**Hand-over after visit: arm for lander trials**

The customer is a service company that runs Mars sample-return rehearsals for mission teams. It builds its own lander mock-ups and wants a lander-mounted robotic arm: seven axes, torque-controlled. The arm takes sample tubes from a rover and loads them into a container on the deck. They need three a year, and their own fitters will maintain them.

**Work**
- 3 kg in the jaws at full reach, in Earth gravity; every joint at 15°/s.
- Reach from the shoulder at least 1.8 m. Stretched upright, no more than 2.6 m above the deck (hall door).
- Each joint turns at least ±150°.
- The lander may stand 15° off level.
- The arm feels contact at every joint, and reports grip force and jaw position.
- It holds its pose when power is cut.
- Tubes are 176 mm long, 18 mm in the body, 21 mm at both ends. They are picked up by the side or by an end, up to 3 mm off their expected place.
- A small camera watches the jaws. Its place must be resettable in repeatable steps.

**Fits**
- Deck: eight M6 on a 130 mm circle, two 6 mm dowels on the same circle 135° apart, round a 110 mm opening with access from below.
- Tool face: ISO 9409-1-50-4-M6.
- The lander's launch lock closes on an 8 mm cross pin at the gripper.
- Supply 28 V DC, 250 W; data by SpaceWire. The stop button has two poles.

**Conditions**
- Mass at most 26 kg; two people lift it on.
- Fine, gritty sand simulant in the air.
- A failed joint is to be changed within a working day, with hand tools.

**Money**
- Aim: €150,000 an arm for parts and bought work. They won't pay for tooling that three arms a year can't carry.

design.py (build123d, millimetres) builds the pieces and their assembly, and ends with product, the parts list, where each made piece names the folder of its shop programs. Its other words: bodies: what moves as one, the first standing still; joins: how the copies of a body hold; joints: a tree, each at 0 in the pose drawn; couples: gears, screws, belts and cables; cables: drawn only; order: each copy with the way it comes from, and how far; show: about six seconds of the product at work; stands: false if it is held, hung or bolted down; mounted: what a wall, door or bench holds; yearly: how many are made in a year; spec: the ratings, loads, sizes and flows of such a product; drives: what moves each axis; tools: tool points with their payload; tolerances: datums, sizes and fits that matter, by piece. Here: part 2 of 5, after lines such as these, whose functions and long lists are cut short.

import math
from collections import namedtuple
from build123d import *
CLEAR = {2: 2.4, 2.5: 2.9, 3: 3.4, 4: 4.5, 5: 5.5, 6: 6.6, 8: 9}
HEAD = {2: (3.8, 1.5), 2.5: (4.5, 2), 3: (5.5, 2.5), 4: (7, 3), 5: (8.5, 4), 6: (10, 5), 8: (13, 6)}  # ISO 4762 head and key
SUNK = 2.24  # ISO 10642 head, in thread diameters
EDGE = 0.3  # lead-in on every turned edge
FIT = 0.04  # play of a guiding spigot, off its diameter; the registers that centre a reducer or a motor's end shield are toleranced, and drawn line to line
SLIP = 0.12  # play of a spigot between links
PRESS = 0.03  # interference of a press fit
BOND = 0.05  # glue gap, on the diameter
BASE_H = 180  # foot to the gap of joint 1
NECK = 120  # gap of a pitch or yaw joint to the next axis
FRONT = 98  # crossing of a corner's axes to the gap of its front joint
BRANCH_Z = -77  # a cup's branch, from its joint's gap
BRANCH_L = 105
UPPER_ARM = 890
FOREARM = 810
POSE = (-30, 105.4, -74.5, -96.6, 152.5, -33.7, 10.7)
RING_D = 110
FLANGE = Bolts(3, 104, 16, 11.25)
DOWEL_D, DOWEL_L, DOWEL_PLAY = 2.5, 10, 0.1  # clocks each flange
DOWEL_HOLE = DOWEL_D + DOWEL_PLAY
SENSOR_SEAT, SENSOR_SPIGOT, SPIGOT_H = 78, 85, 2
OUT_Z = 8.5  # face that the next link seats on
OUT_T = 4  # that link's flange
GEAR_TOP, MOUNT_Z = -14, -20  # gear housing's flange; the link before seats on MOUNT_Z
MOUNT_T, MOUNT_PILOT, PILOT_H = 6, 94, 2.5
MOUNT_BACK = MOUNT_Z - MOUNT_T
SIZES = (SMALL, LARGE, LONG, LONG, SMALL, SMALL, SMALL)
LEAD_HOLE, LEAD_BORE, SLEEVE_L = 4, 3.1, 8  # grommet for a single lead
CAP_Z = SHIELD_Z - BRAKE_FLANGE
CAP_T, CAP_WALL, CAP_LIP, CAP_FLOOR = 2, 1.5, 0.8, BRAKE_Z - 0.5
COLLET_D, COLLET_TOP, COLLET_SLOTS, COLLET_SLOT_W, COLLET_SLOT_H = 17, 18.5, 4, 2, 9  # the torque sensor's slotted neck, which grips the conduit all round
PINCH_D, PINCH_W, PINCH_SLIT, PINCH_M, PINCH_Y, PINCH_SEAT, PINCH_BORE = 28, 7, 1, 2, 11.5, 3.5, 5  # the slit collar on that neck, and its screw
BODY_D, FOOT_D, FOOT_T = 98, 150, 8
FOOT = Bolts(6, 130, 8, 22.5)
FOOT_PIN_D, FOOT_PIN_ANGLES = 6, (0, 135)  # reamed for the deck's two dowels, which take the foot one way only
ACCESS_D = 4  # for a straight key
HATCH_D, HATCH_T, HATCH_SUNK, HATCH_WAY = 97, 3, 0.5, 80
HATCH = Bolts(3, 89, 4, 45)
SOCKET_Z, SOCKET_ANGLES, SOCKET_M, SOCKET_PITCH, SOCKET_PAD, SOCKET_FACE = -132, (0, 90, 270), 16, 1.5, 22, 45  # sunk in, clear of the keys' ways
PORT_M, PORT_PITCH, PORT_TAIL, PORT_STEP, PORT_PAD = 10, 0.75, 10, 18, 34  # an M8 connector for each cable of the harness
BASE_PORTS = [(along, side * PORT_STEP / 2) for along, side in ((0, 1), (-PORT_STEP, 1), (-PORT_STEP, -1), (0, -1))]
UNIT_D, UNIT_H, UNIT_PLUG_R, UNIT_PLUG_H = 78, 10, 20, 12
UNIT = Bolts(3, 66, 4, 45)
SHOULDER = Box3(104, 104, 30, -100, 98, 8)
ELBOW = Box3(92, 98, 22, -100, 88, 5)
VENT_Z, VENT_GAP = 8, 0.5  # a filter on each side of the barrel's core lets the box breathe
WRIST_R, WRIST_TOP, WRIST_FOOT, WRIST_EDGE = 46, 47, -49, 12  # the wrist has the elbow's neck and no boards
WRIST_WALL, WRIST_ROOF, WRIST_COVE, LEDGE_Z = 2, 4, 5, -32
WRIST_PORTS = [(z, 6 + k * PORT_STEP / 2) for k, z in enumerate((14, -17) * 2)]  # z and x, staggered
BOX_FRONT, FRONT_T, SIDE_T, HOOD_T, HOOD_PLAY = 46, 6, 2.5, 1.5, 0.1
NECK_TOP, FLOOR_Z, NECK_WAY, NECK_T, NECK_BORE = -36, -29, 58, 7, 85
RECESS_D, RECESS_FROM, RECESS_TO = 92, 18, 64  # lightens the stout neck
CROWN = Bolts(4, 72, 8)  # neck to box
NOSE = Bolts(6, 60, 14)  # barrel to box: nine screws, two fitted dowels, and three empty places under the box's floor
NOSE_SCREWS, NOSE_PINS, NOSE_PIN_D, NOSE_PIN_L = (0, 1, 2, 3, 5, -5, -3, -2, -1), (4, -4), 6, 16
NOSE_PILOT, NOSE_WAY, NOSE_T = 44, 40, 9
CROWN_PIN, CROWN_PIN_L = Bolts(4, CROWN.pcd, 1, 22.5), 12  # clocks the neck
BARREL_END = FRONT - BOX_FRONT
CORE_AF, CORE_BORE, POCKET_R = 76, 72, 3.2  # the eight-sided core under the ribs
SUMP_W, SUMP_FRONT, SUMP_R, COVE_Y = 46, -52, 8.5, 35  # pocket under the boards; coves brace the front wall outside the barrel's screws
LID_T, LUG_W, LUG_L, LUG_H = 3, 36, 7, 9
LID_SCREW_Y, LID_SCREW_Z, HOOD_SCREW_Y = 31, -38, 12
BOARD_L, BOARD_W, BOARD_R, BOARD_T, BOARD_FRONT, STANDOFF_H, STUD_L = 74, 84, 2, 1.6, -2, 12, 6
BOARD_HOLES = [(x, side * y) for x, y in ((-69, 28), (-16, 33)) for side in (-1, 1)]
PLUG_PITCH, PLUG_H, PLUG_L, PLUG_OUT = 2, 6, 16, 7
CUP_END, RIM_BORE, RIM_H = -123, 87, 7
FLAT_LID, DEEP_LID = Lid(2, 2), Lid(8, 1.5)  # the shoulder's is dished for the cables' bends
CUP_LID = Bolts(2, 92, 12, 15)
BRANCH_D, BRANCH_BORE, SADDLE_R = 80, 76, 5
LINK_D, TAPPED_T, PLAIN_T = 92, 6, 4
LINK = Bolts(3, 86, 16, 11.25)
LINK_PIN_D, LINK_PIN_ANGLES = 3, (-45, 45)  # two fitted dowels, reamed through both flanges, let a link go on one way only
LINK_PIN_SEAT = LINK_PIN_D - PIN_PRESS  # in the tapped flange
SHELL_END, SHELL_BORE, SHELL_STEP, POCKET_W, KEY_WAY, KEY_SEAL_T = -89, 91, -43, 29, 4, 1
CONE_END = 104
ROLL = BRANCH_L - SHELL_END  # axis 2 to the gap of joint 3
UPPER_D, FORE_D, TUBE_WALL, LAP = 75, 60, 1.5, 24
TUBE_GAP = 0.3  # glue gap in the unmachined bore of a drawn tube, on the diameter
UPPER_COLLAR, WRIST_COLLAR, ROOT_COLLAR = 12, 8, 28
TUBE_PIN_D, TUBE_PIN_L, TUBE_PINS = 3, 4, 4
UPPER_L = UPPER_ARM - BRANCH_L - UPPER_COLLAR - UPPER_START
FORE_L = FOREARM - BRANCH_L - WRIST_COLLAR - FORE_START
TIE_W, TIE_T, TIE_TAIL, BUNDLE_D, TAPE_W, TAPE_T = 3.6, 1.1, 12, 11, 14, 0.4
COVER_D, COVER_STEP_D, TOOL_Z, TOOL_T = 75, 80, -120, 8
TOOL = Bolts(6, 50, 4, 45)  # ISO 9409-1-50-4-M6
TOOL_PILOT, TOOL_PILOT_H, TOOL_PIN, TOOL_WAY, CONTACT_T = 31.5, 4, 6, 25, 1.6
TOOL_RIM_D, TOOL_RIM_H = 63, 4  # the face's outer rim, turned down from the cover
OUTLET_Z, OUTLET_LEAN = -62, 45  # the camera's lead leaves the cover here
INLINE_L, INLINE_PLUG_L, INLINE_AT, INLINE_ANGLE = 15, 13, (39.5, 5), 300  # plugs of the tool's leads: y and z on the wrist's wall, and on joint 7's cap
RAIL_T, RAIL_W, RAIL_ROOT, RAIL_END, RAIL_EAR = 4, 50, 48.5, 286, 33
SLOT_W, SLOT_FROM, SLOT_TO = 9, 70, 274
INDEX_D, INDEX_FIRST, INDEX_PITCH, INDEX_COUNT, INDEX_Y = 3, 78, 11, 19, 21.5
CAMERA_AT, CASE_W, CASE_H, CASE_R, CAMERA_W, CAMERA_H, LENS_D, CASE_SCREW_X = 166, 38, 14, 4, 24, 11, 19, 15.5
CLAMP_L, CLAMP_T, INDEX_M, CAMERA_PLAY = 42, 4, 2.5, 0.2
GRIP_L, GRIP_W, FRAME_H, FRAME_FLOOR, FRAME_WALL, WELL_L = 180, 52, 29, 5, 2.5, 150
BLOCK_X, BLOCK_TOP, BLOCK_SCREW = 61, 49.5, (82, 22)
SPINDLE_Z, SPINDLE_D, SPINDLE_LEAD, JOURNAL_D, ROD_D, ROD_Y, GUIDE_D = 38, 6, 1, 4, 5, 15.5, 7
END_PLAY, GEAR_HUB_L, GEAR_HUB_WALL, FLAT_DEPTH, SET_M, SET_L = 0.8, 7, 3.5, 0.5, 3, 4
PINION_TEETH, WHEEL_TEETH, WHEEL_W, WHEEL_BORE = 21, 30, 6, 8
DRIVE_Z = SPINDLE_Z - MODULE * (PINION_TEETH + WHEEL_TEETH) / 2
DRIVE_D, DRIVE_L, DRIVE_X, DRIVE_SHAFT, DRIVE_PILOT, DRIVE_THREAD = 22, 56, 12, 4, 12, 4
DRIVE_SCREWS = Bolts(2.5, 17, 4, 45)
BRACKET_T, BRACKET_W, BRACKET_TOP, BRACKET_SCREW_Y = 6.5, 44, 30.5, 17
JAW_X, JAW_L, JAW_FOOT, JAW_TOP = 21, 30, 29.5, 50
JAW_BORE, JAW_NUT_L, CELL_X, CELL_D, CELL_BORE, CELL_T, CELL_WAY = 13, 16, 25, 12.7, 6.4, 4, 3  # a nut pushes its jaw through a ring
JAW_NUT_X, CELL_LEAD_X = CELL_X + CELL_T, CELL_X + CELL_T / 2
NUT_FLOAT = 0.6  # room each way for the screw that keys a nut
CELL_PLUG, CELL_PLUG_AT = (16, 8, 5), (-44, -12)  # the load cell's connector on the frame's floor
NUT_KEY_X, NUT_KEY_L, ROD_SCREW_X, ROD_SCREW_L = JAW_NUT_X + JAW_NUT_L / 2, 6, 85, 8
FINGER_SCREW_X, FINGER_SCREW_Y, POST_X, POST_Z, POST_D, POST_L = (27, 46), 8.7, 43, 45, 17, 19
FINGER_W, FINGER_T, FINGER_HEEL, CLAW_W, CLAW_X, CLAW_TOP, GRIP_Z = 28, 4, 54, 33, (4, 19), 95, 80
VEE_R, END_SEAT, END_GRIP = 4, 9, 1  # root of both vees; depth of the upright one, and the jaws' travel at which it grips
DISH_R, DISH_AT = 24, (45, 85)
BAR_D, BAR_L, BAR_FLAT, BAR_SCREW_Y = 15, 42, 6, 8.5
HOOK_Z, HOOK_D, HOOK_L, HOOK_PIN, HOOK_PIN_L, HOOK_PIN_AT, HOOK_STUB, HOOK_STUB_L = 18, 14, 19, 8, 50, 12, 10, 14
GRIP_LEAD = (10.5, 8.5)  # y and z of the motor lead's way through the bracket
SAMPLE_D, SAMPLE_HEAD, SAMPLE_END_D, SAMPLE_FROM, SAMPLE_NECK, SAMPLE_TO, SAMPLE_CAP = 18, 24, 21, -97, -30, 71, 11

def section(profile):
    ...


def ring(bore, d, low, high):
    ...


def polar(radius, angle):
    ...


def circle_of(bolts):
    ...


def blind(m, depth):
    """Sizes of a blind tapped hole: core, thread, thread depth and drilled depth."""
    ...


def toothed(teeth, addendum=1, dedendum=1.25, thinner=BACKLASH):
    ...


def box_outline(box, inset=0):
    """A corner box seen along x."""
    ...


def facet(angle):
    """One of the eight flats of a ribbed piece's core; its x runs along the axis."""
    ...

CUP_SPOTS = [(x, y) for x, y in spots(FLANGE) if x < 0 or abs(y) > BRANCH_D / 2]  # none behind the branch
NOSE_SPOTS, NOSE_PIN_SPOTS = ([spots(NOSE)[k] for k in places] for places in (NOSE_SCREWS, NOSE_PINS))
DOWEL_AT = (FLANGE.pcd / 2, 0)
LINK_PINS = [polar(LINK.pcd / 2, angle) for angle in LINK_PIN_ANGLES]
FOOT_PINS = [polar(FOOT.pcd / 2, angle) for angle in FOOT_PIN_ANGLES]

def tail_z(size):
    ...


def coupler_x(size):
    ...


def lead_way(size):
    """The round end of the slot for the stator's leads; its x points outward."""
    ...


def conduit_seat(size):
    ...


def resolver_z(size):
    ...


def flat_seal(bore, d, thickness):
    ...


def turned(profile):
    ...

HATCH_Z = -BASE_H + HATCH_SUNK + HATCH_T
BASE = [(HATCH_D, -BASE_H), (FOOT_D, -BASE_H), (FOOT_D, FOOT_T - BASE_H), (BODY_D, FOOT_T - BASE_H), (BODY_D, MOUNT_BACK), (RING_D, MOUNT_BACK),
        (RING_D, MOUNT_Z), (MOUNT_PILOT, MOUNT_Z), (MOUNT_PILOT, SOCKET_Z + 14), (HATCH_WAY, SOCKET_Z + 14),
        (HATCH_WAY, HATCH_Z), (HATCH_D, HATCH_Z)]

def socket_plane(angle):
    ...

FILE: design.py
def make_base():
    with BuildPart() as piece:
        revolve(section(BASE))
        with Locations((0, 0, MOUNT_Z)):
            with circle_of(FLANGE):
                Hole(CLEAR[FLANGE.m] / 2, MOUNT_T)
            with Locations(DOWEL_AT):
                Hole(DOWEL_HOLE / 2, MOUNT_T)
        with Locations((0, 0, FOOT_T - BASE_H)):
            with circle_of(FOOT):
                Hole(CLEAR[FOOT.m] / 2, FOOT_T)
            with Locations(*FOOT_PINS):
                Hole(FOOT_PIN_D / 2, FOOT_T)
            with circle_of(FLANGE):
                Hole(ACCESS_D / 2, FOOT_T)
        with Locations(Plane.YX.offset(-HATCH_Z)), circle_of(HATCH):
            CounterBoreHole(*blind(HATCH.m, 6))
        for angle in SOCKET_ANGLES[:2]:
            with BuildSketch(socket_plane(angle)):
                Circle(SOCKET_PAD / 2)
            extrude(amount=BODY_D / 2 - SOCKET_FACE, mode=Mode.SUBTRACT)
            with Locations(socket_plane(angle)):
                Hole(SOCKET_M / 2, PORT_TAIL)
        with BuildSketch(socket_plane(SOCKET_ANGLES[2])), Locations((-PORT_STEP / 2, 0)):
            RectangleRounded(PORT_PAD, PORT_PAD, (PORT_PAD - PORT_STEP) / 2)
        extrude(amount=BODY_D / 2 - SOCKET_FACE, mode=Mode.SUBTRACT)
        with Locations(socket_plane(SOCKET_ANGLES[2])), Locations(*BASE_PORTS):
            Hole(PORT_M / 2, PORT_TAIL)
    return piece.part


HATCH_PLAY = 0.4


def make_base_hatch():
    with BuildPart() as piece:
        with BuildSketch(Plane.XY.offset(HATCH_Z)):
            Circle((HATCH_D - HATCH_PLAY) / 2)
        extrude(amount=-HATCH_T)
        with Locations(Plane.YX.offset(HATCH_T - HATCH_Z)):
            for bolts in (HATCH, UNIT):
                with circle_of(bolts):
                    CounterSinkHole(CLEAR[bolts.m] / 2, SUNK * bolts.m / 2, HATCH_T, 90)
    return piece.part


# ---- Corners

OUT_BACK = OUT_Z + OUT_T
NECK_END = NECK + NECK_TOP


def neck_profile(box):
    """It flares to a band on its flange, notched for the screw heads."""
    if box.neck < BODY_D:
        outside = [(BAND_D, OUT_BACK), (BAND_D, OUT_BACK + 4), (box.neck, OUT_BACK + 14), (box.neck, NECK_END - 16), (box.neck - SLIP, NECK_END - 15.5), (box.neck - SLIP, NECK_END)]
        recess = []
    else:
        outside = [(BAND_D, OUT_BACK), (BAND_D, OUT_BACK + 10), (box.neck - SLIP, OUT_BACK + 18), (box.neck - SLIP, NECK_END)]
        recess = [(NECK_BORE, RECESS_TO, 0), (RECESS_D, RECESS_TO), (RECESS_D, RECESS_FROM), (NECK_BORE, RECESS_FROM, 0)]
    return [(NECK_BORE, OUT_Z), (RING_D, OUT_Z), (RING_D, OUT_BACK), *outside, (NECK_WAY, NECK_END), (NECK_WAY, NECK_END - NECK_T), (NECK_BORE, NECK_END - NECK_T), *recess]


BAND_D, SCALLOP_D, SCALLOP_R, SCALLOP_H, RELIEF_H = 103, 12, 55.05, 20, 17


def neck(box):
    with BuildPart() as piece:
        revolve(section(neck_profile(box)))
        with BuildSketch(Plane.XY.offset(OUT_BACK)), PolarLocations(SCALLOP_R, FLANGE.count, FLANGE.start):
            Circle(SCALLOP_D / 2)
        extrude(amount=SCALLOP_H, mode=Mode.SUBTRACT)
        with Locations((0, 0, OUT_BACK)), circle_of(FLANGE):
            Hole(CLEAR[FLANGE.m] / 2, OUT_T)
        with Locations((*DOWEL_AT, OUT_BACK + SCALLOP_H)):
            Hole(DOWEL_HOLE / 2, SCALLOP_H + OUT_T)
        for bolts in (CROWN, CROWN_PIN):
            with Locations((0, 0, NECK_END)), circle_of(bolts):
                Hole(bolts.m / 2, NECK_T)
        if box.neck > 2 * BOX_FRONT:
            with Locations((BOX_FRONT - 0.5, 0, NECK_END)):  # a flat clears the barrel
                Box(10, box.neck, RELIEF_H, align=(Align.MIN, Align.CENTER, Align.MAX), mode=Mode.SUBTRACT)
    return piece.part


def make_shoulder_neck():
    return neck(SHOULDER)


def make_elbow_neck():
    return neck(ELBOW)


WALL_X = BOX_FRONT - FRONT_T
HOOD_SCREW_X = BOX_FRONT - FRONT_T / 2 - 0.5
WALL_SPOTS, WALL_PINS = ([(y, z) for z, y in places] for places in (NOSE_SPOTS, NOSE_PIN_SPOTS))


def corner_ways(neck_d):
    """What every corner loses to its neck, its barrel and their screws."""
    with BuildPart() as ways:
        with BuildSketch(Plane.XY.offset(NECK_TOP)):
            Circle(neck_d / 2)
        extrude(amount=-neck_d / 2)
        with BuildSketch(Plane.XY.offset(NECK_TOP)):
            Circle(NECK_WAY / 2)
            with circle_of(CROWN):
                Circle(CLEAR[CROWN.m] / 2)
            with circle_of(CROWN_PIN):
                Circle((CROWN_PIN.m + DOWEL_PLAY) / 2)
        extrude(amount=FLOOR_Z - NECK_TOP)
        with BuildSketch(Plane.YZ.offset(WALL_X)):
            Circle(NOSE_PILOT / 2)
            with Locations(*WALL_SPOTS):
                Circle(CLEAR[NOSE.m] / 2)
            with Locations(*WALL_PINS):
                Circle(NOSE_PIN_D / 2)
        extrude(amount=FRONT_T)
    return ways.part


def vent_spots(box):
    return [(side * (CORE_AF / 2 + VENT_GAP + box.vent / 2), VENT_Z) for side in (-1, 1)]


def vent(box):
    return turned(ring(0, box.vent - BOND, 0, FRONT_T))


def tray(box):
    """Lower half of a corner box, with the whole front wall."""
    back, top = box.rear + LID_T, box.high / 2 - HOOD_T
    with BuildPart() as piece:
        extrude(Pos(back, 0, 0) * box_outline(box), BOX_FRONT - back)
        split(bisect_by=Plane.XY, keep=Keep.BOTTOM)
        with BuildSketch(Plane.YZ.offset(WALL_X)):
            RectangleRounded(box.wide - 2 * (HOOD_T + HOOD_PLAY), 2 * top, box.corner - HOOD_T)
        extrude(amount=FRONT_T)
        for front, wide, floor, cove in ((WALL_X, box.wide - 2 * SIDE_T, FLOOR_Z, box.wide / 2 - SIDE_T - COVE_Y), (SUMP_FRONT, SUMP_W, SIDE_T - box.high / 2, SUMP_R)):
            with BuildSketch(Plane.XY.offset(floor)), Locations((front, 0)):
                RectangleRounded(front - box.rear + 2 * cove, wide, cove, align=(Align.MAX, Align.CENTER))
            extrude(amount=-floor, mode=Mode.SUBTRACT)
        add(corner_ways(box.neck), mode=Mode.SUBTRACT)
        with Locations(Plane.YZ.offset(BOX_FRONT)), Locations(*vent_spots(box)):
            Hole(box.vent / 2, FRONT_T)
        with Locations((0, 0, FLOOR_Z)):
            with Locations(*BOARD_HOLES[:2]):
                CounterBoreHole(*blind(3, STUD_L + 1))
            with Locations(*BOARD_HOLES[2:]):
                Hole(3 / 2, FLOOR_Z - NECK_TOP)
        with Locations((HOOD_SCREW_X, 0, top)), GridLocations(0, 2 * HOOD_SCREW_Y, 1, 2):
            CounterBoreHole(*blind(2.5, 5.5))
        with Locations(Plane((back, 0, LID_SCREW_Z), x_dir=(0, 1, 0), z_dir=(-1, 0, 0))), GridLocations(2 * LID_SCREW_Y, 0, 2, 1):
            CounterBoreHole(*blind(3, 6))
    return piece.part


def make_shoulder_tray():
    return tray(SHOULDER)


def make_elbow_tray():
    return tray(ELBOW)


HOOD_SEAM, GASKET_T = 0.7, 1


def hood(box):
    back = box.rear + LID_T
    with BuildPart() as piece:
        extrude(Pos(back, 0, 0) * box_outline(box), BOX_FRONT - back)
        extrude(Pos(back, 0, 0) * box_outline(box, HOOD_T), BOX_FRONT - back, mode=Mode.SUBTRACT)
        split(bisect_by=Plane.XY.offset(HOOD_SEAM))
        with Locations((HOOD_SCREW_X, 0), (back + LUG_L / 2, 0)), GridLocations(0, 2 * HOOD_SCREW_Y, 1, 2):
            Hole(CLEAR[2.5] / 2)
    return piece.part


def make_shoulder_hood():
    return hood(SHOULDER)


def make_elbow_hood():
    return hood(ELBOW)


def make_hood_gasket():
    with BuildPart() as piece, Locations((BOX_FRONT, 0, 0)):
        Box(BOX_FRONT - ELBOW.rear - LID_T, HOOD_T, GASKET_T, align=(Align.MAX, Align.CENTER, Align.MIN))
    return piece.part


LID_CHAMFER = 1.5


def rear_lid(box):
    back, top = box.rear + LID_T, box.high / 2 - HOOD_T
    with BuildPart() as piece:
        extrude(Pos(box.rear, 0, 0) * box_outline(box), LID_T)
        chamfer(piece.faces().sort_by(Axis.X)[0].edges(), LID_CHAMFER)
        with BuildSketch(Plane.YZ.offset(back)), Locations((0, top - LUG_H / 2)):  # the hood's rear screws go into this lug
            RectangleRounded(LUG_W, LUG_H, 2)
        extrude(amount=LUG_L)
        with Locations((back + LUG_L / 2, 0, top)), GridLocations(0, 2 * HOOD_SCREW_Y, 1, 2):
            Hole(2.5 / 2, LUG_H)
        with Locations(Plane.YZ.offset(back)), Locations((0, LID_SCREW_Z)), GridLocations(2 * LID_SCREW_Y, 0, 2, 1):
            Hole(CLEAR[3] / 2, LID_T)
    return piece.part


def make_shoulder_lid():
    return rear_lid(SHOULDER)


def make_elbow_lid():
    return rear_lid(ELBOW)


def wrist_outline(inset=0):
    """The wrist corner from above: round behind, square in front."""
    with BuildSketch() as outline:
        Circle(WRIST_R - inset)
        Rectangle(BOX_FRONT, 2 * (WRIST_R - inset), align=(Align.MIN, Align.CENTER))
    return outline.sketch


WRIST_CEILING = WRIST_TOP - WRIST_ROOF


def wrist_wall():
    with BuildSketch(Plane.YZ) as wall:
        with Locations((0, FLOOR_Z)):
            Rectangle(2 * (WRIST_R - WRIST_WALL - HOOD_PLAY), WRIST_CEILING - FLOOR_Z, align=(Align.CENTER, Align.MIN))
        fillet(wall.vertices().group_by(Axis.Y)[-1], WRIST_COVE + 1)
    return wall.sketch


def make_wrist_angle():
    with BuildPart() as piece:
        extrude(Pos(0, 0, WRIST_FOOT) * wrist_outline(), LEDGE_Z - WRIST_FOOT)
        extrude(Pos(0, 0, LEDGE_Z) * wrist_outline(WRIST_WALL + HOOD_PLAY), FLOOR_Z - LEDGE_Z)
        extrude(Pos(WALL_X, 0, 0) * wrist_wall(), FRONT_T)
        add(corner_ways(ELBOW.neck), mode=Mode.SUBTRACT)
        with Locations((HOOD_SCREW_X, 0, WRIST_CEILING)), GridLocations(0, 2 * HOOD_SCREW_Y, 1, 2):
            CounterBoreHole(*blind(2.5, 5.5))
    return piece.part


def domed(inset, top, edge):
    with BuildPart() as body:
        extrude(Pos(0, 0, LEDGE_Z + HOOD_PLAY) * wrist_outline(inset), top - LEDGE_Z - HOOD_PLAY)
        fillet(body.edges().group_by(Axis.Z)[-1].filter_by_position(Axis.X, -WRIST_R, BOX_FRONT - 1), edge)
    return body.part


INLETS = [Plane((x, -WRIST_R, z), x_dir=(0, 0, 1), z_dir=(0, -1, 0)) for z, x in WRIST_PORTS]


def make_wrist_cap():
    with BuildPart() as piece:
        add(domed(0, WRIST_TOP, WRIST_EDGE))
        add(domed(WRIST_WALL, WRIST_CEILING, WRIST_COVE), mode=Mode.SUBTRACT)
        with Locations((HOOD_SCREW_X, 0)), GridLocations(0, 2 * HOOD_SCREW_Y, 1, 2):
            Hole(CLEAR[2.5] / 2)
        with Locations(*INLETS):
            Hole(PORT_M / 2 + 0.1, 2 * WRIST_WALL)
    return piece.part


SPIGOT_SEAT = [(CORE_BORE, OUT_Z + SPIGOT_H + 0.5), (SENSOR_SPIGOT, OUT_Z + SPIGOT_H + 0.5), (SENSOR_SPIGOT, OUT_Z), (RING_D, OUT_Z), (RING_D, OUT_BACK), (BODY_D, OUT_BACK)]
BARREL = [*SPIGOT_SEAT, (BODY_D, BARREL_END), (NOSE_PILOT - SLIP, BARREL_END), (NOSE_PILOT - SLIP, BARREL_END + 3), (NOSE_WAY, BARREL_END + 3),
          (NOSE_WAY, BARREL_END - NOSE_T), (CORE_BORE, BARREL_END - NOSE_T)]


def truss_pocket(angle):
    """Triangular pockets point to the flange and to the box in turn, and leave eight slanted struts."""
    near, far = OUT_BACK + 2, BARREL_END
    corners = [(near - 3, 0), (far + 8, -34), (far + 8, 34)] if angle % 90 == 0 else [(far + 1, 0), (near, 31), (near, -31)]
    with BuildSketch(facet(angle)) as pocket:
        Polygon(*corners, align=None)
        fillet(pocket.vertices(), POCKET_R)
    return pocket.sketch


def make_barrel():
    with BuildPart() as piece:
        revolve(section(BARREL))
        for angle in range(0, 360, 45):
            extrude(truss_pocket(angle), BODY_D / 2, mode=Mode.SUBTRACT)
        with Locations((0, 0, OUT_BACK)):
            with circle_of(FLANGE):
                Hole(CLEAR[FLANGE.m] / 2, OUT_T)
            with Locations(DOWEL_AT):
                Hole(DOWEL_HOLE / 2, OUT_T)
        for places, d in ((NOSE_SPOTS, NOSE.m), (NOSE_PIN_SPOTS, NOSE_PIN_D - PRESS)):
            with Locations((0, 0, BARREL_END)), Locations(*places):
                Hole(d / 2, NOSE_T)
    return piece.part


# ---- Cups, shells and tubes

CUP = [(0, CUP_END), (BODY_D, CUP_END, 0), (BODY_D, MOUNT_BACK), (RING_D, MOUNT_BACK, 0), (RING_D, MOUNT_Z), (0, MOUNT_Z)]
CUP_ROOM = [(0, CUP_END), (RIM_BORE, CUP_END, 0), (RIM_BORE, CUP_END + RIM_H), (MOUNT_PILOT, CUP_END + RIM_H, 0), (MOUNT_PILOT, MOUNT_Z, 0), (0, MOUNT_Z)]
BRANCH_PLANE = Plane((0, 0, BRANCH_Z), x_dir=(0, 0, -1), z_dir=(1, 0, 0))


def make_cup():
    with BuildPart() as piece:
        revolve(section(CUP))
        with BuildSketch(BRANCH_PLANE):
            Circle(BRANCH_D / 2)
        extrude(amount=BRANCH_L)
        fillet([edge for edge in piece.edges() if edge.geom_type == GeomType.BSPLINE], SADDLE_R)  # left by the ball mill
        with BuildSketch(BRANCH_PLANE.offset(BRANCH_L)):
            Circle(LINK_D / 2)
        extrude(amount=-TAPPED_T)
        revolve(section(CUP_ROOM), mode=Mode.SUBTRACT)
        with Locations(BRANCH_PLANE.offset(BRANCH_L)):
            CounterSinkHole(BRANCH_BORE / 2, BRANCH_BORE / 2 + EDGE, BRANCH_L, 90)
            with circle_of(LINK):
                Hole(LINK.m / 2, TAPPED_T)
            with Locations(*LINK_PINS):
                Hole(LINK_PIN_SEAT / 2, TAPPED_T)
        with Locations((0, 0, MOUNT_Z)):
            CounterSinkHole(MOUNT_PILOT / 2, MOUNT_PILOT / 2 + EDGE, 1, 90)
            with Locations(*CUP_SPOTS):
                Hole(CLEAR[FLANGE.m] / 2, MOUNT_T)
            with Locations(DOWEL_AT):
                Hole(DOWEL_HOLE / 2, MOUNT_T)
        with Locations(Plane.YX.offset(-CUP_END)):
            CounterSinkHole(RIM_BORE / 2, RIM_BORE / 2 + EDGE, 1, 90)
            with circle_of(CUP_LID):
                CounterBoreHole(*blind(CUP_LID.m, 4.6))
    return piece.part


def lid_profile(lid):
    outside = CUP_END - lid.high
    return [(0, outside), (BODY_D, outside), (BODY_D, CUP_END), (RIM_BORE - 0.1, CUP_END), (RIM_BORE - 0.1, CUP_END + 1.5),
            (RIM_BORE - 4, CUP_END + 1.5), (RIM_BORE - 4, outside + lid.floor), (0, outside + lid.floor)]


def make_round_lid(lid=FLAT_LID):
    with BuildPart() as piece:
        revolve(section(lid_profile(lid)))
        with Locations(Plane.YX.offset(lid.high - CUP_END)), circle_of(CUP_LID):
            CounterSinkHole(CLEAR[CUP_LID.m] / 2, SUNK * CUP_LID.m / 2, lid.high, 90)
    return piece.part


SHELL = [(CORE_BORE, SHELL_END - PILOT_H), (BRANCH_BORE - SLIP, SHELL_END - PILOT_H), (BRANCH_BORE - SLIP, SHELL_END), (LINK_D, SHELL_END), (LINK_D, SHELL_END + PLAIN_T),
         (BODY_D, SHELL_STEP), (BODY_D, MOUNT_BACK), (RING_D, MOUNT_BACK), (RING_D, MOUNT_Z), (MOUNT_PILOT, MOUNT_Z), (MOUNT_PILOT, MOUNT_Z - 3),
         (SHELL_BORE, MOUNT_Z - 3), (SHELL_BORE, SHELL_STEP), (CORE_BORE, SHELL_STEP)]
SHELL_POCKET = (SHELL_END + PLAIN_T, SHELL_STEP - 3)
CONE_POCKET = (OUT_BACK + 6, CONE_END - TAPPED_T)


def rib_pocket(angle, low, high):
    with BuildSketch(facet(angle)) as pocket, Locations(((low + high) / 2, 0)):
        RectangleRounded(high - low, POCKET_W, POCKET_R)
    return pocket.sketch


def make_ribbed_shell():
    with BuildPart() as piece:
        revolve(section(SHELL))
        for angle in range(0, 360, 45):
            extrude(rib_pocket(angle, *SHELL_POCKET), BODY_D / 2, mode=Mode.SUBTRACT)
        with Locations((0, 0, MOUNT_Z)):
            with circle_of(FLANGE):
                Hole(CLEAR[FLANGE.m] / 2, MOUNT_T)
            with Locations(DOWEL_AT):
                Hole(DOWEL_HOLE / 2, MOUNT_T)
        with Locations((0, 0, SHELL_END + PLAIN_T)):
            with circle_of(LINK):
                Hole(CLEAR[LINK.m] / 2, PLAIN_T)
            with Locations(*LINK_PINS):
                Hole(LINK_PIN_D / 2, PLAIN_T)
        with Locations((0, 0, SHELL_STEP)), circle_of(LINK):  # a straight key reaches the screws in the pockets through these
            Hole(KEY_WAY / 2, 3)
    return piece.part


def make_key_hole_seal():
    """Stuck over the shell's key holes once its screws are in"""
    return flat_seal(LINK.pcd - 2 * KEY_WAY, SHELL_BORE - 0.4, KEY_SEAL_T)


CONE = [*SPIGOT_SEAT, (LINK_D, CONE_END - TAPPED_T), (LINK_D, CONE_END), (BRANCH_BORE, CONE_END), (BRANCH_BORE, CONE_END - 3), (CORE_BORE, CONE_END - 3)]


def make_ribbed_cone():
    with BuildPart() as piece:
        revolve(section(CONE))
        for angle in range(0, 360, 45):
            extrude(rib_pocket(angle, *CONE_POCKET), BODY_D / 2, mode=Mode.SUBTRACT)
        with Locations((0, 0, OUT_BACK)):
            with circle_of(FLANGE):
                Hole(CLEAR[FLANGE.m] / 2, OUT_T)
            with Locations(DOWEL_AT):
                Hole(DOWEL_HOLE / 2, OUT_T)
        with Locations((0, 0, CONE_END)):
            with circle_of(LINK):
                Hole(LINK.m / 2, TAPPED_T)
            with Locations(*LINK_PINS):
                Hole(LINK_PIN_SEAT / 2, TAPPED_T)
    return piece.part


def lap(tube, collar):
    """The spigot that a tube is bonded on."""
    d = tube - 2 * TUBE_WALL
    return [(d - TUBE_GAP, collar), (d - TUBE_GAP, collar + LAP, 0.6), (d - 4, collar + LAP)]


UPPER_FITTING = [(UPPER_D - 7, -PILOT_H), (BRANCH_BORE - SLIP, -PILOT_H), (BRANCH_BORE - SLIP, 0), (LINK_D, 0), (LINK_D, PLAIN_T), (UPPER_D + 4, PLAIN_T),
                 (UPPER_D + 4, UPPER_COLLAR), *lap(UPPER_D, UPPER_COLLAR)]
WRIST_FITTING = [(CORE_BORE, -PILOT_H), (BRANCH_BORE - SLIP, -PILOT_H), (BRANCH_BORE - SLIP, 0), (LINK_D, 0), (LINK_D, PLAIN_T), (FORE_D + 3, PLAIN_T),
                 (FORE_D + 3, WRIST_COLLAR), *lap(FORE_D, WRIST_COLLAR), (FORE_D - 7, 0), (CORE_BORE, 0)]
ROOT_FITTING = [(BRANCH_BORE, 0), (LINK_D, 0), (LINK_D, TAPPED_T), (BRANCH_D, TAPPED_T), (FORE_D + 2, ROOT_COLLAR), *lap(FORE_D, ROOT_COLLAR),
                (FORE_D - 7, ROOT_COLLAR - 4), (BRANCH_BORE, 3)]


def pin_planes(d, z):
    return [Plane((*polar(d / 2, a), z), z_dir=(*polar(1, a), 0)) for a in range(0, 360, 360 // TUBE_PINS)]


def fitting(profile, tube, collar, hole):
    with BuildPart() as piece:
        revolve(section(profile))
        with circle_of(LINK):
            Hole(hole / 2)
        with Locations(*LINK_PINS):
            Hole((LINK_PIN_SEAT if hole == LINK.m else LINK_PIN_D) / 2)
        with Locations(*pin_planes(tube, collar + LAP / 2)):
            Hole(TUBE_PIN_D / 2, 2 * TUBE_PIN_L)
    return piece.part


def make_upper_fitting():
    return fitting(UPPER_FITTING, UPPER_D, UPPER_COLLAR, CLEAR[LINK.m])


def make_wrist_fitting():
    return fitting(WRIST_FITTING, FORE_D, WRIST_COLLAR, CLEAR[LINK.m])


def make_root_fitting():
    return fitting(ROOT_FITTING, FORE_D, ROOT_COLLAR, LINK.m)


def link_tube(d, length):
    with BuildPart() as piece:
        revolve(section(ring(d - 2 * TUBE_WALL, d, 0, length)))
        with Locations(*pin_planes(d, LAP / 2), *pin_planes(d, length - LAP / 2)):
            Hole(TUBE_PIN_D / 2, TUBE_PIN_L)
    return piece.part


def make_upper_tube():
    return link_tube(UPPER_D, UPPER_L)


def make_forearm_tube():
    return link_tube(FORE_D, FORE_L)


# ---- Tool cover and camera rail

TOOL_FLANGE = FLANGE._replace(start=0)
TOOL_DOWEL_AT = polar(FLANGE.pcd / 2, -FLANGE.start)
TOOL_COVER = [(TOOL_PILOT, TOOL_Z), (TOOL_RIM_D, TOOL_Z), (TOOL_RIM_D, TOOL_Z + TOOL_RIM_H), (COVER_D, TOOL_Z + TOOL_RIM_H), (COVER_D, -54), (COVER_STEP_D, -54), (COVER_STEP_D, -49), (BODY_D - 2, -39), (BODY_D - 2, MOUNT_BACK),
              (RING_D, MOUNT_BACK), (RING_D, MOUNT_Z), (MOUNT_PILOT, MOUNT_Z), (MOUNT_PILOT, MOUNT_Z - 3), (SHELL_BORE, MOUNT_Z - 3), (SHELL_BORE, -38),
              (COVER_D - 4, -51), (COVER_D - 4, TOOL_Z + TOOL_T), (TOOL_WAY, TOOL_Z + TOOL_T), (TOOL_WAY, TOOL_Z + TOOL_PILOT_H), (TOOL_PILOT, TOOL_Z + TOOL_PILOT_H)]
OUTLET = Pos(0, 1 - COVER_D / 2, OUTLET_Z) * Rot(OUTLET_LEAN, 0, 0)


def make_tool_cover():
    with BuildPart() as piece:
        revolve(section(TOOL_COVER))
        with circle_of(TOOL_FLANGE):
            Hole(CLEAR[FLANGE.m] / 2)
        with Locations(TOOL_DOWEL_AT):
            Hole(DOWEL_HOLE / 2)
        with circle_of(TOOL):
            Hole(TOOL.m / 2)
        with Locations((TOOL.pcd / 2, 0)):
            Hole(TOOL_PIN / 2)
        with Locations(OUTLET):
            Cylinder(LEAD_HOLE / 2, SLEEVE_L, mode=Mode.SUBTRACT)
    return piece.part


def make_tool_contacts():
    """With its mate in the gripper's pilot, it shuts the cable way; the tool dowel keys the two"""
    return turned(ring(0, TOOL_WAY - BOND, TOOL_Z + TOOL_PILOT_H, TOOL_Z + TOOL_T))


def make_gripper_contacts():
    low, pins = 1 - TOOL_PILOT_H, TOOL_WAY - 8
    return turned([(0, -TOOL_PILOT_H), (pins, -TOOL_PILOT_H), (pins, low), (TOOL_WAY - BOND, low), (TOOL_WAY - BOND, low + CONTACT_T), (0, low + CONTACT_T)])


RAIL_SPOTS = [polar(FLANGE.pcd / 2, k * 360 / FLANGE.count) for k in (-1, 0, 1)]
INDEX_SPOTS = [(INDEX_FIRST + k * INDEX_PITCH, y) for y in (-INDEX_Y, INDEX_Y) for k in range(INDEX_COUNT)]
CASE_SPOTS = [(-CASE_SCREW_X, 0), (CASE_SCREW_X, 0)]


def rail_outline():
    ear = [(RAIL_END, RAIL_W / 2), (SLOT_FROM + 2, RAIL_W / 2), (SLOT_FROM - 11, RAIL_EAR), polar(RAIL_ROOT, 32)]
    with BuildSketch() as flat:
        with BuildLine():
            Polyline(*[(x, -y) for x, y in ear[::-1]], *ear)
            ThreePointArc(ear[-1], (RAIL_ROOT, 0), (ear[-1][0], -ear[-1][1]))
        make_face()
        fillet(flat.vertices(), 1)
        with Locations(((SLOT_FROM + SLOT_TO) / 2, 0)):
            RectangleRounded(SLOT_TO - SLOT_FROM, SLOT_W, 1.5, mode=Mode.SUBTRACT)
    return flat.sketch


def make_camera_rail():
    with BuildPart() as piece:
        extrude(rail_outline(), RAIL_T)
        with Locations(*INDEX_SPOTS):
            Hole(INDEX_D / 2)
        with Locations(*RAIL_SPOTS):
            Hole(CLEAR[FLANGE.m] / 2)
    return piece.part


def make_camera_case():
    with BuildPart() as piece:
        with BuildSketch():
            RectangleRounded(CASE_W, CASE_W, CASE_R)
        extrude(amount=CASE_H)
        chamfer(piece.faces().sort_by(Axis.Z)[-1].edges(), 1)
        with BuildSketch():
            RectangleRounded(CAMERA_W + CAMERA_PLAY, CAMERA_W + CAMERA_PLAY, POCKET_R)
        extrude(amount=CAMERA_H + CAMERA_PLAY, mode=Mode.SUBTRACT)
        Hole(LENS_D / 2 + 0.5)
        with Locations(Plane.XY.rotated((180, 0, 0))), GridLocations(2 * CASE_SCREW_X, 0, 2, 1):
            CounterBoreHole(*blind(3, 7))
    return piece.part


def clamp_outline():
    with BuildSketch() as flat:
        RectangleRounded(CLAMP_L, RAIL_W, 2)
        Circle(SLOT_W / 2, mode=Mode.SUBTRACT)
    return flat.sketch

def make_camera_clamp():
    with BuildPart() as piece:
        extrude(clamp_outline(), CLAMP_T)
        with Locations(*CASE_SPOTS):
            Hole(CLEAR[3] / 2)
        with Locations((0, -INDEX_Y)):  # a screw through one of the rail's holes sets the camera's place
            Hole(INDEX_M / 2)
    return piece.part


CAMERA_PLUG, CLIP_AT, CLIP_W, CLIP_H = (3, 7, 9), (120, 12), 10, 6  # behind the rail


def make_camera():
    with BuildPart() as piece:
        with BuildSketch():
            RectangleRounded(CAMERA_W, CAMERA_W, POCKET_R)
        extrude(amount=CAMERA_H)
        revolve(section([(0, CAMERA_H), (LENS_D, CAMERA_H, 0), (LENS_D, CASE_H + 9, 1), (LENS_D - 6, CASE_H + 9), (LENS_D - 10, CASE_H + 7), (0, CASE_H + 7.5)]))
        Box(*CAMERA_PLUG, align=(Align.CENTER, Align.CENTER, Align.MAX))
    return piece.part


def make_cable_clip():
    with BuildPart() as piece:
        Box(CLIP_W, CLIP_W, 1, align=(Align.CENTER, Align.CENTER, Align.MAX))
        Box(CLIP_W / 2, CLIP_H, CLIP_H, align=(Align.CENTER, Align.CENTER, Align.MAX))
        with Locations(Plane.YZ), Locations((0, -CLIP_H / 2)):
            Hole(LEAD_BORE / 2)
    return piece.part


# ---- Gripper

BLOCK_SPOTS = [(x * BLOCK_SCREW[0], y * BLOCK_SCREW[1]) for x in (-1, 1) for y in (-1, 1)]
WELL_R = 5.5
BRACKET_SPOTS = [(DRIVE_X - BRACKET_T / 2, y * BRACKET_SCREW_Y) for y in (-1, 1)]
FINGER_SPOTS = [(x, y * FINGER_SCREW_Y) for x in FINGER_SCREW_X for y in (-1, 1)]


def make_gripper_frame():
    with BuildPart() as piece:
        with BuildSketch():
            RectangleRounded(GRIP_L, GRIP_W, 2)
        extrude(amount=FRAME_H)
        with BuildSketch(Plane.XY.offset(FRAME_FLOOR)):
            RectangleRounded(WELL_L, GRIP_W - 2 * FRAME_WALL, WELL_R)
        extrude(amount=FRAME_H, mode=Mode.SUBTRACT)
        revolve(section([(0, 1 - TOOL_PILOT_H), (TOOL_PILOT - SLIP, 1 - TOOL_PILOT_H), (TOOL_PILOT - SLIP, 0, 0), (0, 0)]))
        Hole(TOOL_WAY / 2)
        with Locations((0, 0, FRAME_FLOOR)):
            with circle_of(TOOL):
                Hole(CLEAR[TOOL.m] / 2, FRAME_FLOOR)
            with Locations((TOOL.pcd / 2, 0)):
                Hole(TOOL_PIN / 2 + 0.05, FRAME_FLOOR)
            with Locations(*BRACKET_SPOTS):
                Hole(3 / 2, FRAME_FLOOR)
        with Locations(*BLOCK_SPOTS):
            Hole(CLEAR[4] / 2)
        with Locations(Plane.YZ.offset(GRIP_L / 2)), Locations((0, HOOK_Z)):
            Hole(HOOK_STUB / 2, (GRIP_L - WELL_L) / 2)
    return piece.part


THRUST_D, THRUST_L = 8, 6


def make_end_block():
    with BuildPart() as piece:
        with BuildSketch(Plane.XY.offset(FRAME_H)), Locations((BLOCK_X, 0)):
            RectangleRounded(GRIP_L / 2 - BLOCK_X, GRIP_W, 2, align=(Align.MIN, Align.CENTER))
        extrude(amount=BLOCK_TOP - FRAME_H)
        with Locations(Plane.YZ.offset(GRIP_L / 2)), Locations((0, SPINDLE_Z)):
            with GridLocations(2 * ROD_Y, 0, 2, 1):
                Hole(ROD_D / 2, GRIP_L / 2)
            with GridLocations(2 * BAR_SCREW_Y, 0, 2, 1):
                CounterBoreHole(*blind(3, 7))
        with Locations(Plane((BLOCK_X, 0, SPINDLE_Z), z_dir=(-1, 0, 0))):
            Hole(THRUST_D / 2, THRUST_L + 2)
        with Locations(Plane((BLOCK_SCREW[0], 0, FRAME_H), x_dir=(1, 0, 0), z_dir=(0, 0, -1))), GridLocations(0, 2 * BLOCK_SCREW[1], 1, 2):
            CounterBoreHole(*blind(4, 7.5))
        with Locations((ROD_SCREW_X, 0, BLOCK_TOP)), GridLocations(0, 2 * ROD_Y, 1, 2):
            Hole(SET_M / 2, BLOCK_TOP - SPINDLE_Z)
    return piece.part


END_BAR = [(0, -BAR_L / 2), (BAR_D, -BAR_L / 2, 1), (BAR_D, BAR_L / 2, 1), (0, BAR_L / 2)]
BAR_SEAT = 0.5  # the screw heads lie this far beyond the bar's axis


def make_end_bar():
    """Shuts the guide rods in and guards the gripper's end."""
    with BuildPart() as piece:
        revolve(section(END_BAR))
        split(bisect_by=Plane.YZ.offset(-BAR_FLAT))
        with Locations(Plane.YZ.offset(BAR_D / 2)), GridLocations(0, 2 * BAR_SCREW_Y, 1, 2):
            CounterBoreHole(CLEAR[3] / 2, 3, BAR_D / 2 - BAR_SEAT, BAR_D)
    return piece.part


def make_jaw_carriage():
    with BuildPart() as piece:
        with BuildSketch(Plane.XY.offset(JAW_FOOT)), Locations((JAW_X, 0)):
            RectangleRounded(JAW_L, GRIP_W, 1, align=(Align.MIN, Align.CENTER))
        extrude(amount=JAW_TOP - JAW_FOOT)
        with Locations(Plane.YZ.offset(JAW_X + JAW_L)), Locations((0, SPINDLE_Z)):
            Hole(JAW_BORE / 2, JAW_X + JAW_L - CELL_X)
            with GridLocations(ROD_Y, 0, 3, 1):
                Hole(GUIDE_D / 2)
        with Locations((0, 0, JAW_TOP)), Locations(*FINGER_SPOTS):
            CounterBoreHole(*blind(3, 7))
        with Locations((NUT_KEY_X, 0, JAW_TOP)):
            Hole(SET_M / 2, JAW_TOP - SPINDLE_Z)
        with BuildSketch(Plane.XY.offset(JAW_FOOT)):  # the load cell's lead slides in along this slot
            SlotCenterPoint((JAW_X + JAW_L, 0), (CELL_LEAD_X, 0), CELL_WAY)
        extrude(amount=SPINDLE_Z - JAW_FOOT, mode=Mode.SUBTRACT)
        with Locations(*[Plane((POST_X, side * GRIP_W / 2, POST_Z), z_dir=(0, side, 0)) for side in (-1, 1)]):
            CounterBoreHole(*blind(4, 7.5))
    return piece.part


def make_lead_nut():
    """Slides in its carriage; the tip of a set screw floats in its slot, and only takes the torque and opens the jaw."""
    with BuildPart() as piece:
        revolve(section(ring(SPINDLE_D, JAW_BORE - FIT, 0, JAW_NUT_L)))
        with BuildSketch(Plane((-JAW_BORE / 2, 0, JAW_NUT_L / 2), x_dir=(0, 0, 1), z_dir=(-1, 0, 0))):
            SlotCenterToCenter(2 * NUT_FLOAT, SET_M + 0.2)
        extrude(amount=-2, mode=Mode.SUBTRACT)
    return piece.part


def make_cell_connector():
    with BuildPart() as piece:
        Box(*CELL_PLUG, align=(Align.CENTER, Align.CENTER, Align.MIN))
    return piece.part


POST_SEAT = 8
POST_BORE = 8
JAW_POST = [(CLEAR[4], 0), (POST_D, 0), (POST_D, POST_L, 1), (POST_BORE, POST_L), (POST_BORE, POST_SEAT), (CLEAR[4], POST_SEAT, 0)]


def make_jaw_post():
    with BuildPart() as piece:
        revolve(section(JAW_POST))
    return piece.part


def vee(d, travel=0):
    """A seat of 90 degrees, open toward -x, that touches a round of this diameter with both flanks."""
    apex = d / math.sqrt(2) - travel
    with BuildSketch() as seat:
        Polygon((0, -apex), (apex, 0), (0, apex), align=None)
        fillet(seat.vertices().sort_by(Axis.X)[-1], VEE_R)
    return seat.sketch


def make_finger():
    heel = JAW_TOP + FINGER_T
    with BuildPart() as piece:
        with BuildSketch(Plane.XY.offset(JAW_TOP)), Locations((CLAW_X[1] - 5, 0)):
            RectangleRounded(FINGER_HEEL - CLAW_X[1] + 5, FINGER_W, 2, align=(Align.MIN, Align.CENTER))
        extrude(amount=FINGER_T)
        with BuildSketch(Plane.XZ):  # the claw: a vee with a lead-in takes the tube from the side
            Polygon((CLAW_X[0] + 8, JAW_TOP + 2), (CLAW_X[1] + 14, JAW_TOP + 2), (CLAW_X[1] + 14, heel + 4), (CLAW_X[1], CLAW_TOP - 2), (CLAW_X[1] - 2, CLAW_TOP),
                    (CLAW_X[0] + 1.5, CLAW_TOP), (CLAW_X[0], CLAW_TOP - 1.5), (CLAW_X[0], GRIP_Z - 14), align=None)
            with Locations((0, GRIP_Z)):
                add(vee(SAMPLE_D), mode=Mode.SUBTRACT)
        extrude(amount=CLAW_W / 2, both=True)
        with BuildSketch(Plane.XZ):
            Polygon((CLAW_X[1], heel), (FINGER_HEEL - 2, heel), (CLAW_X[1], GRIP_Z), align=None)
        extrude(amount=1.5, both=True)
        extrude(Pos(0, 0, CLAW_TOP) * vee(SAMPLE_END_D, END_GRIP), END_SEAT, dir=(0, 0, -1), mode=Mode.SUBTRACT)  # a second vee takes it by either end
        with Locations((DISH_AT[0], 0, DISH_AT[1])):
            Sphere(DISH_R, mode=Mode.SUBTRACT)
        with Locations((0, 0, CLAW_TOP)), Locations(*FINGER_SPOTS):
            CounterBoreHole(CLEAR[3] / 2, 3.2, CLAW_TOP - heel)
    return piece.part


def make_motor_bracket():
    with BuildPart() as piece:
        with Locations((DRIVE_X, 0, FRAME_FLOOR)):
            Box(BRACKET_T, BRACKET_W, BRACKET_TOP - FRAME_FLOOR, align=(Align.MAX, Align.CENTER, Align.MIN))
        with Locations(Plane((DRIVE_X - BRACKET_T, 0, DRIVE_Z), x_dir=(0, 1, 0), z_dir=(-1, 0, 0))):
            Hole(DRIVE_PILOT / 2)
            with circle_of(DRIVE_SCREWS):
                Hole(CLEAR[DRIVE_SCREWS.m] / 2)
        with Locations(*BRACKET_SPOTS):
            Hole(CLEAR[3] / 2)
        with Locations(Plane.YZ), Locations(GRIP_LEAD):
            Hole(LEAD_HOLE / 2)
    return piece.part


def set_screw_seat(bore):
    return Plane((bore / 2 + GEAR_HUB_WALL, 0, -GEAR_HUB_L / 2), z_dir=(1, 0, 0))


def gear_hub(bore):
    return [(bore, -GEAR_HUB_L), (bore + 2 * GEAR_HUB_WALL, -GEAR_HUB_L), (bore + 2 * GEAR_HUB_WALL, 0, 0), (bore, 0, 0)]


def hub_gear(teeth, bore):
    with BuildPart() as piece:
        extrude(toothed(teeth), WHEEL_W)
        with Locations((0, 0, WHEEL_W)):
            CounterSinkHole(bore / 2, bore / 2 + EDGE, WHEEL_W, 90)
        revolve(section(gear_hub(bore)))
        with Locations(set_screw_seat(bore)):
            Hole(SET_M / 2, GEAR_HUB_WALL + bore / 2)
    return piece.part


def make_gripper_pinion():
    return hub_gear(PINION_TEETH, DRIVE_SHAFT)


def make_spindle_wheel():
    return hub_gear(WHEEL_TEETH, WHEEL_BORE)


def flatted(profile, d, z):
    """A shaft with a flat for the set screw of a gear whose teeth begin at z."""
    with BuildPart() as piece:
        revolve(section(profile))
        with Locations((d / 2 - FLAT_DEPTH, 0, z)):
            Box(1, d, GEAR_HUB_L, align=(Align.MIN, Align.CENTER, Align.MAX), mode=Mode.SUBTRACT)
    return piece.part


def make_gear_motor():
    with BuildPart() as piece:
        revolve(section([(DRIVE_SHAFT + 0.1, -2), (DRIVE_PILOT - FIT, -2), (DRIVE_PILOT - FIT, 0), (DRIVE_D, 0), (DRIVE_D, DRIVE_L - 8), (DRIVE_D - 2, DRIVE_L - 8),
                         (DRIVE_D - 2, DRIVE_L), (0, DRIVE_L), (0, 8), (DRIVE_SHAFT + 0.1, 8)]))
        with Locations(Plane.XY.rotated((180, 0, 0))), circle_of(DRIVE_SCREWS):
            Hole(DRIVE_SCREWS.m / 2, DRIVE_THREAD)
    return piece.part


SPINDLE_END, COLLAR_END = BLOCK_X - 1, WHEEL_W / 2 + GEAR_HUB_L
MOTOR_STUB = [(0, -GEAR_HUB_L), (DRIVE_SHAFT - 0.02, -GEAR_HUB_L), (DRIVE_SHAFT - 0.02, WHEEL_W / 2 + DRIVE_X + 8), (0, WHEEL_W / 2 + DRIVE_X + 8)]
LEAD_SCREW = [(0, -SPINDLE_END - THRUST_L - 1), (JOURNAL_D - 0.03, -SPINDLE_END - THRUST_L - 1), (JOURNAL_D - 0.03, END_PLAY / 2 - SPINDLE_END),
              (SPINDLE_D - 0.06, END_PLAY / 2 - SPINDLE_END), (SPINDLE_D - 0.06, -COLLAR_END), (WHEEL_BORE - 0.02, -COLLAR_END)]
LEAD_SCREW += [(d, -z) for d, z in LEAD_SCREW[::-1]]
THRUST_BUSH = [(JOURNAL_D, 0, 0), (THRUST_D + 4, 0), (THRUST_D + 4, 1), (THRUST_D + PRESS, 1), (THRUST_D + PRESS, THRUST_L + 1), (JOURNAL_D, THRUST_L + 1)]


STOW_HOOK = [(0, -HOOK_STUB_L), (HOOK_STUB + PRESS, -HOOK_STUB_L), (HOOK_STUB + PRESS, 0), (HOOK_D, 0), (HOOK_D, HOOK_L, 2), (0, HOOK_L)]


def make_stow_hook():
    """With its cross pin, this is what the lander's launch lock holds the gripper by."""
    with BuildPart() as piece:
        revolve(section(STOW_HOOK))
        with Locations(Plane.XZ), Locations((0, HOOK_PIN_AT)):
            Hole(HOOK_PIN / 2)
    return piece.part


SAMPLE_BORE = SAMPLE_D - 4
SAMPLE_BODY = ring(SAMPLE_BORE, SAMPLE_D, SAMPLE_NECK, SAMPLE_TO)
SAMPLE_TOP = [(0, SAMPLE_FROM), (SAMPLE_END_D, SAMPLE_FROM, 1), (SAMPLE_END_D, SAMPLE_FROM + 8), (SAMPLE_HEAD, SAMPLE_FROM + 10), (SAMPLE_HEAD, SAMPLE_NECK - 24),
              (SAMPLE_D + 1, SAMPLE_NECK - 8), (SAMPLE_D + 1, SAMPLE_NECK), (SAMPLE_BORE + PRESS, SAMPLE_NECK), (SAMPLE_BORE + PRESS, SAMPLE_NECK + 8), (0, SAMPLE_NECK + 8)]
SAMPLE_END = [(0, SAMPLE_TO - 8), (SAMPLE_BORE + PRESS, SAMPLE_TO - 8), (SAMPLE_BORE + PRESS, SAMPLE_TO), (SAMPLE_END_D, SAMPLE_TO),
              (SAMPLE_END_D, SAMPLE_TO + SAMPLE_CAP - 3, 2), (0, SAMPLE_TO + SAMPLE_CAP - 3)]


def make_sample_tube():
    return turned(SAMPLE_BODY)


def make_sample_head():
    return turned(SAMPLE_TOP)


def make_sample_cap():
    return turned(SAMPLE_END)


# ---- Boards, plugs and small bought parts

def make_joint_controller():
    with BuildPart() as piece:
        with BuildSketch():
            with Locations((BOARD_FRONT, 0)):
                RectangleRounded(BOARD_L, BOARD_W, BOARD_R, align=(Align.MAX, Align.CENTER))
            with Locations(*BOARD_HOLES):
                Circle(1.6, mode=Mode.SUBTRACT)
        extrude(amount=BOARD_T)
    return piece.part


def make_control_unit():
    with BuildPart() as piece:
        with BuildSketch():
            Circle(UNIT_D / 2)
            with circle_of(UNIT):
                Circle(1.6, mode=Mode.SUBTRACT)
        extrude(amount=BOARD_T)
    return piece.part


def plug(ways):
    """An angled two-row board socket with its keyed, latching plug; the leads leave toward +x."""
    with BuildPart() as piece:
        with Locations((PLUG_OUT, 0, 0)):
            Box(PLUG_L, PLUG_PITCH * ways + 1.6, PLUG_H, align=(Align.MAX, Align.CENTER, Align.MIN))
        with Locations((PLUG_OUT - 2, 0, PLUG_H)):
            Box(7, 3, 1, align=(Align.MAX, Align.CENTER, Align.MIN))
    return piece.part


def unit_plug(ways):
    """An upright two-row header with its keyed, latching plug; the leads leave upward."""
    with BuildPart() as piece:
        Box(PLUG_H, PLUG_PITCH * ways + 1.6, UNIT_PLUG_H, align=(Align.CENTER, Align.CENTER, Align.MIN))
        with Locations((PLUG_H / 2, 0, UNIT_PLUG_H - 2)):
            Box(1, 3, 7, align=(Align.MIN, Align.CENTER, Align.MAX))
    return piece.part


def standoff(stud):
    with BuildPart() as piece:
        with BuildSketch():
            RegularPolygon(2.75, 6, major_radius=False)
        extrude(amount=STANDOFF_H if stud else UNIT_H)
        if stud:
            Cylinder(1.5, stud, align=(Align.CENTER, Align.CENTER, Align.MAX))
        with Locations((0, 0, STANDOFF_H if stud else UNIT_H)):
            Hole(1.5, 7 if stud else UNIT_H)
    return piece.part


PANEL_SOCKET = [(0, -9), (SOCKET_M, -9), (SOCKET_M, 0), (20, 0), (20, 4), (15, 4), (15, 18, 1), (0, 18)]
PORT_FACE, PORT_MATE, PORT_REACH, PORT_NUT, PORT_NUT_T = 3, 8, 6.5, 12, 2.5
PORT_FLOOR = PORT_FACE - PORT_REACH
PORT_SOCKET = [(0, -PORT_TAIL), (PORT_M, -PORT_TAIL), (PORT_M, 0), (13, 0), (13, PORT_FACE), (PORT_MATE, PORT_FACE), (PORT_MATE, PORT_FLOOR - 0.5), (0, PORT_FLOOR - 0.5)]
PORT_PLUG_D, PORT_TURN, PORT_ARM = 12.5, 15.5, 24
POLE_D, POLE_L, POLE_PCD = 1, 2, 3.4  # the contacts stand evenly on one circle


def port_socket(poles):
    with BuildPart() as piece:
        revolve(section(PORT_SOCKET))
        with Locations((0, 0, PORT_FLOOR - 0.5)), PolarLocations(POLE_PCD / 2, poles):
            Hole(POLE_D / 2 + 0.05, POLE_L + 0.5)
    return piece.part


def port_plug(poles, angled):
    """The cable leaves along z, or toward +x."""
    arm = Plane((0, 0, PORT_TURN), z_dir=(1, 0, 0) if angled else (0, 0, 1))
    with BuildPart() as piece:
        revolve(section([(0, PORT_FLOOR), (PORT_MATE, PORT_FLOOR), (PORT_MATE, PORT_FACE), (10, PORT_FACE), (10, 7.5), (PORT_PLUG_D, 7.5),
                         (PORT_PLUG_D, PORT_TURN + PORT_PLUG_D / 2, 1), (0, PORT_TURN + PORT_PLUG_D / 2)]))
        with BuildSketch(arm):
            Circle(PORT_PLUG_D / 2 - 0.8)
        extrude(amount=PORT_ARM)
        with BuildSketch(Plane.XY.offset(PORT_FLOOR)), PolarLocations(POLE_PCD / 2, poles):
            Circle(POLE_D / 2)
        extrude(amount=-POLE_L)
    return piece.part


def make_socket_nut():
    with BuildPart() as piece:
        with BuildSketch():
            RegularPolygon(PORT_NUT / 2, 6, major_radius=False)
            Circle(PORT_M / 2, mode=Mode.SUBTRACT)
        extrude(amount=PORT_NUT_T)
    return piece.part


def cable_tie(tube):
    """Closed round a tube and the harness that lies on it, toward +x."""
    bundle = (tube + BUNDLE_D) / 2
    with BuildPart() as piece:
        with BuildSketch():
            for grow, mode in ((TIE_T, Mode.ADD), (0, Mode.SUBTRACT)):
                big, small = tube / 2 + grow, BUNDLE_D / 2 + grow
                lean = math.degrees(math.acos((big - small) / bundle))
                (a, b), (c, d) = polar(big, lean), polar(small, lean)
                with BuildSketch(mode=mode):
                    with BuildLine():
                        ThreePointArc((a, b), (-big, 0), (a, -b))
                        Line((a, -b), (bundle + c, -d))
                        ThreePointArc((bundle + c, -d), (bundle + small, 0), (bundle + c, d))
                        Line((bundle + c, d), (a, b))
                    make_face()
        extrude(amount=TIE_W / 2, both=True)
        with PolarLocations(tube / 2 + 2.5, 1, 75):
            Box(4, 5, TIE_W + 2)
            Box(TIE_TAIL, TIE_T, TIE_W, align=(Align.MIN, Align.CENTER, Align.CENTER))
    return piece.part


def cap_screw(m, length):
    head, key = HEAD[m]
    with BuildPart() as piece:
        revolve(section([(0, -length), (m, -length, 0), (m, 0), (head, 0, 0), (head, m, m / 10), (0, m)]))
        with BuildSketch(Plane.XY.offset(m)):
            RegularPolygon(key / 2, 6, major_radius=False)
        extrude(amount=-0.55 * m, mode=Mode.SUBTRACT)
    return piece.part


def sunk_screw(m, length):
    with BuildPart() as piece:
        revolve(section([(0, -length), (m, -length, 0), (m, (m - SUNK * m) / 2), (SUNK * m, 0), (0, 0)]))
        with BuildSketch():
            RegularPolygon(0.32 * m, 6, major_radius=False)
        extrude(amount=-0.44 * m, mode=Mode.SUBTRACT)
    return piece.part


def button_screw(m, length):
    with BuildPart() as piece:
        revolve(section([(0, -length), (m, -length, 0), (m, 0), (1.9 * m, 0, 0), (1.9 * m, 0.1 * m), (1.55 * m, 0.35 * m), (0.9 * m, 0.55 * m), (0, 0.55 * m)]))
        with BuildSketch(Plane.XY.offset(0.55 * m)):
            RegularPolygon(0.3 * m, 6, major_radius=False)
        extrude(amount=-0.35 * m, mode=Mode.SUBTRACT)
    return piece.part


def set_screw(m, length):
    with BuildPart() as piece:
        revolve(section([(0, -length), (m, -length, 0.12 * m), (m, 0, 0), (0, 0)]))
        with BuildSketch():
            RegularPolygon(m / 4, 6, major_radius=False)
        extrude(amount=-m / 2, mode=Mode.SUBTRACT)
    return piece.part


def dowel(d, length):
    return turned([(0, 0), (d, 0, d / 10), (d, length, d / 10), (0, length)])


# ---- Where everything stands

FLIP = Rot(180, 0, 0)
TO_FRONT = Pos(FRONT, 0, 0) * Rot(0, -90, 0)  # from a corner to the output of its front joint
TO_BRANCH = Pos(0, 0, BRANCH_Z) * Rot(0, 90, 0)  # from a cup's joint to its branch


def chain():
    """Frames of the seven actuators' housings and outputs, and of the links between them."""
    turn = [Rot(0, 0, angle) for angle in POSE]
    up, back = Pos(0, 0, NECK), Rot(0, 0, 180)
    yaw = Pos(0, 0, BASE_H)
    shoulder = yaw * turn[0] * up
    pitch = shoulder * TO_FRONT * turn[1]
    upper = pitch * TO_BRANCH * turn[2]
    bend = upper * Pos(0, 0, UPPER_ARM) * Rot(0, 90, 0) * Pos(0, 0, -BRANCH_Z)
    elbow = bend * back * turn[3] * up
    twist = elbow * TO_FRONT * turn[4]
    nod = twist * Pos(0, 0, FRONT - FOREARM) * Rot(0, -90, 0) * Pos(0, 0, -BRANCH_Z)
    wrist = nod * back * turn[5] * up
    hand = wrist * TO_FRONT * turn[6]
    housings = [yaw, pitch, pitch * TO_BRANCH * Pos(0, 0, ROLL), bend, twist, nod, hand * Rot(0, 0, -FLANGE.start)]
    outputs = [yaw * turn[0], shoulder * TO_FRONT, upper * Pos(0, 0, ROLL), bend * back * turn[3], elbow * TO_FRONT, nod * back * turn[5], wrist * TO_FRONT]
    return housings, outputs, [shoulder, elbow, wrist], upper, twist * Pos(0, 0, FRONT) * FLIP, hand


HOUSINGS, OUTPUTS, CORNERS, UPPER, FORE, HAND = chain()
STAGES = [housing * Pos(0, 0, size.wave.stage) for housing, size in zip(HOUSINGS, SIZES)]
TAILS = [stage * Pos(0, 0, tail_z(size)) for stage, size in zip(STAGES, SIZES)]
RESOLVERS = [tail * Pos(0, 0, resolver_z(size)) for tail, size in zip(TAILS, SIZES)]
COUPLERS = [tail * Pos(coupler_x(size), 0, CAP_Z - CAP_T) for tail, size in zip(TAILS, SIZES)]
LEAD_WAYS = [tail * lead_way(size) for tail, size in zip(TAILS, SIZES)]
INLINES = [CORNERS[2] * Location(Plane((WALL_X, *INLINE_AT), x_dir=(0, 1, 0), z_dir=(1, 0, 0))),
           TAILS[6] * Rot(0, 0, INLINE_ANGLE) * Pos(-coupler_x(SIZES[6]), 0, CAP_Z - CAP_T)]
CONDUIT_BEARINGS = [tail * Pos(0, 0, conduit_seat(size)) for tail, size in zip(TAILS, SIZES)]
CLAMPS = [output * Pos(0, 0, COLLET_TOP - PINCH_W / 2) for output in OUTPUTS]
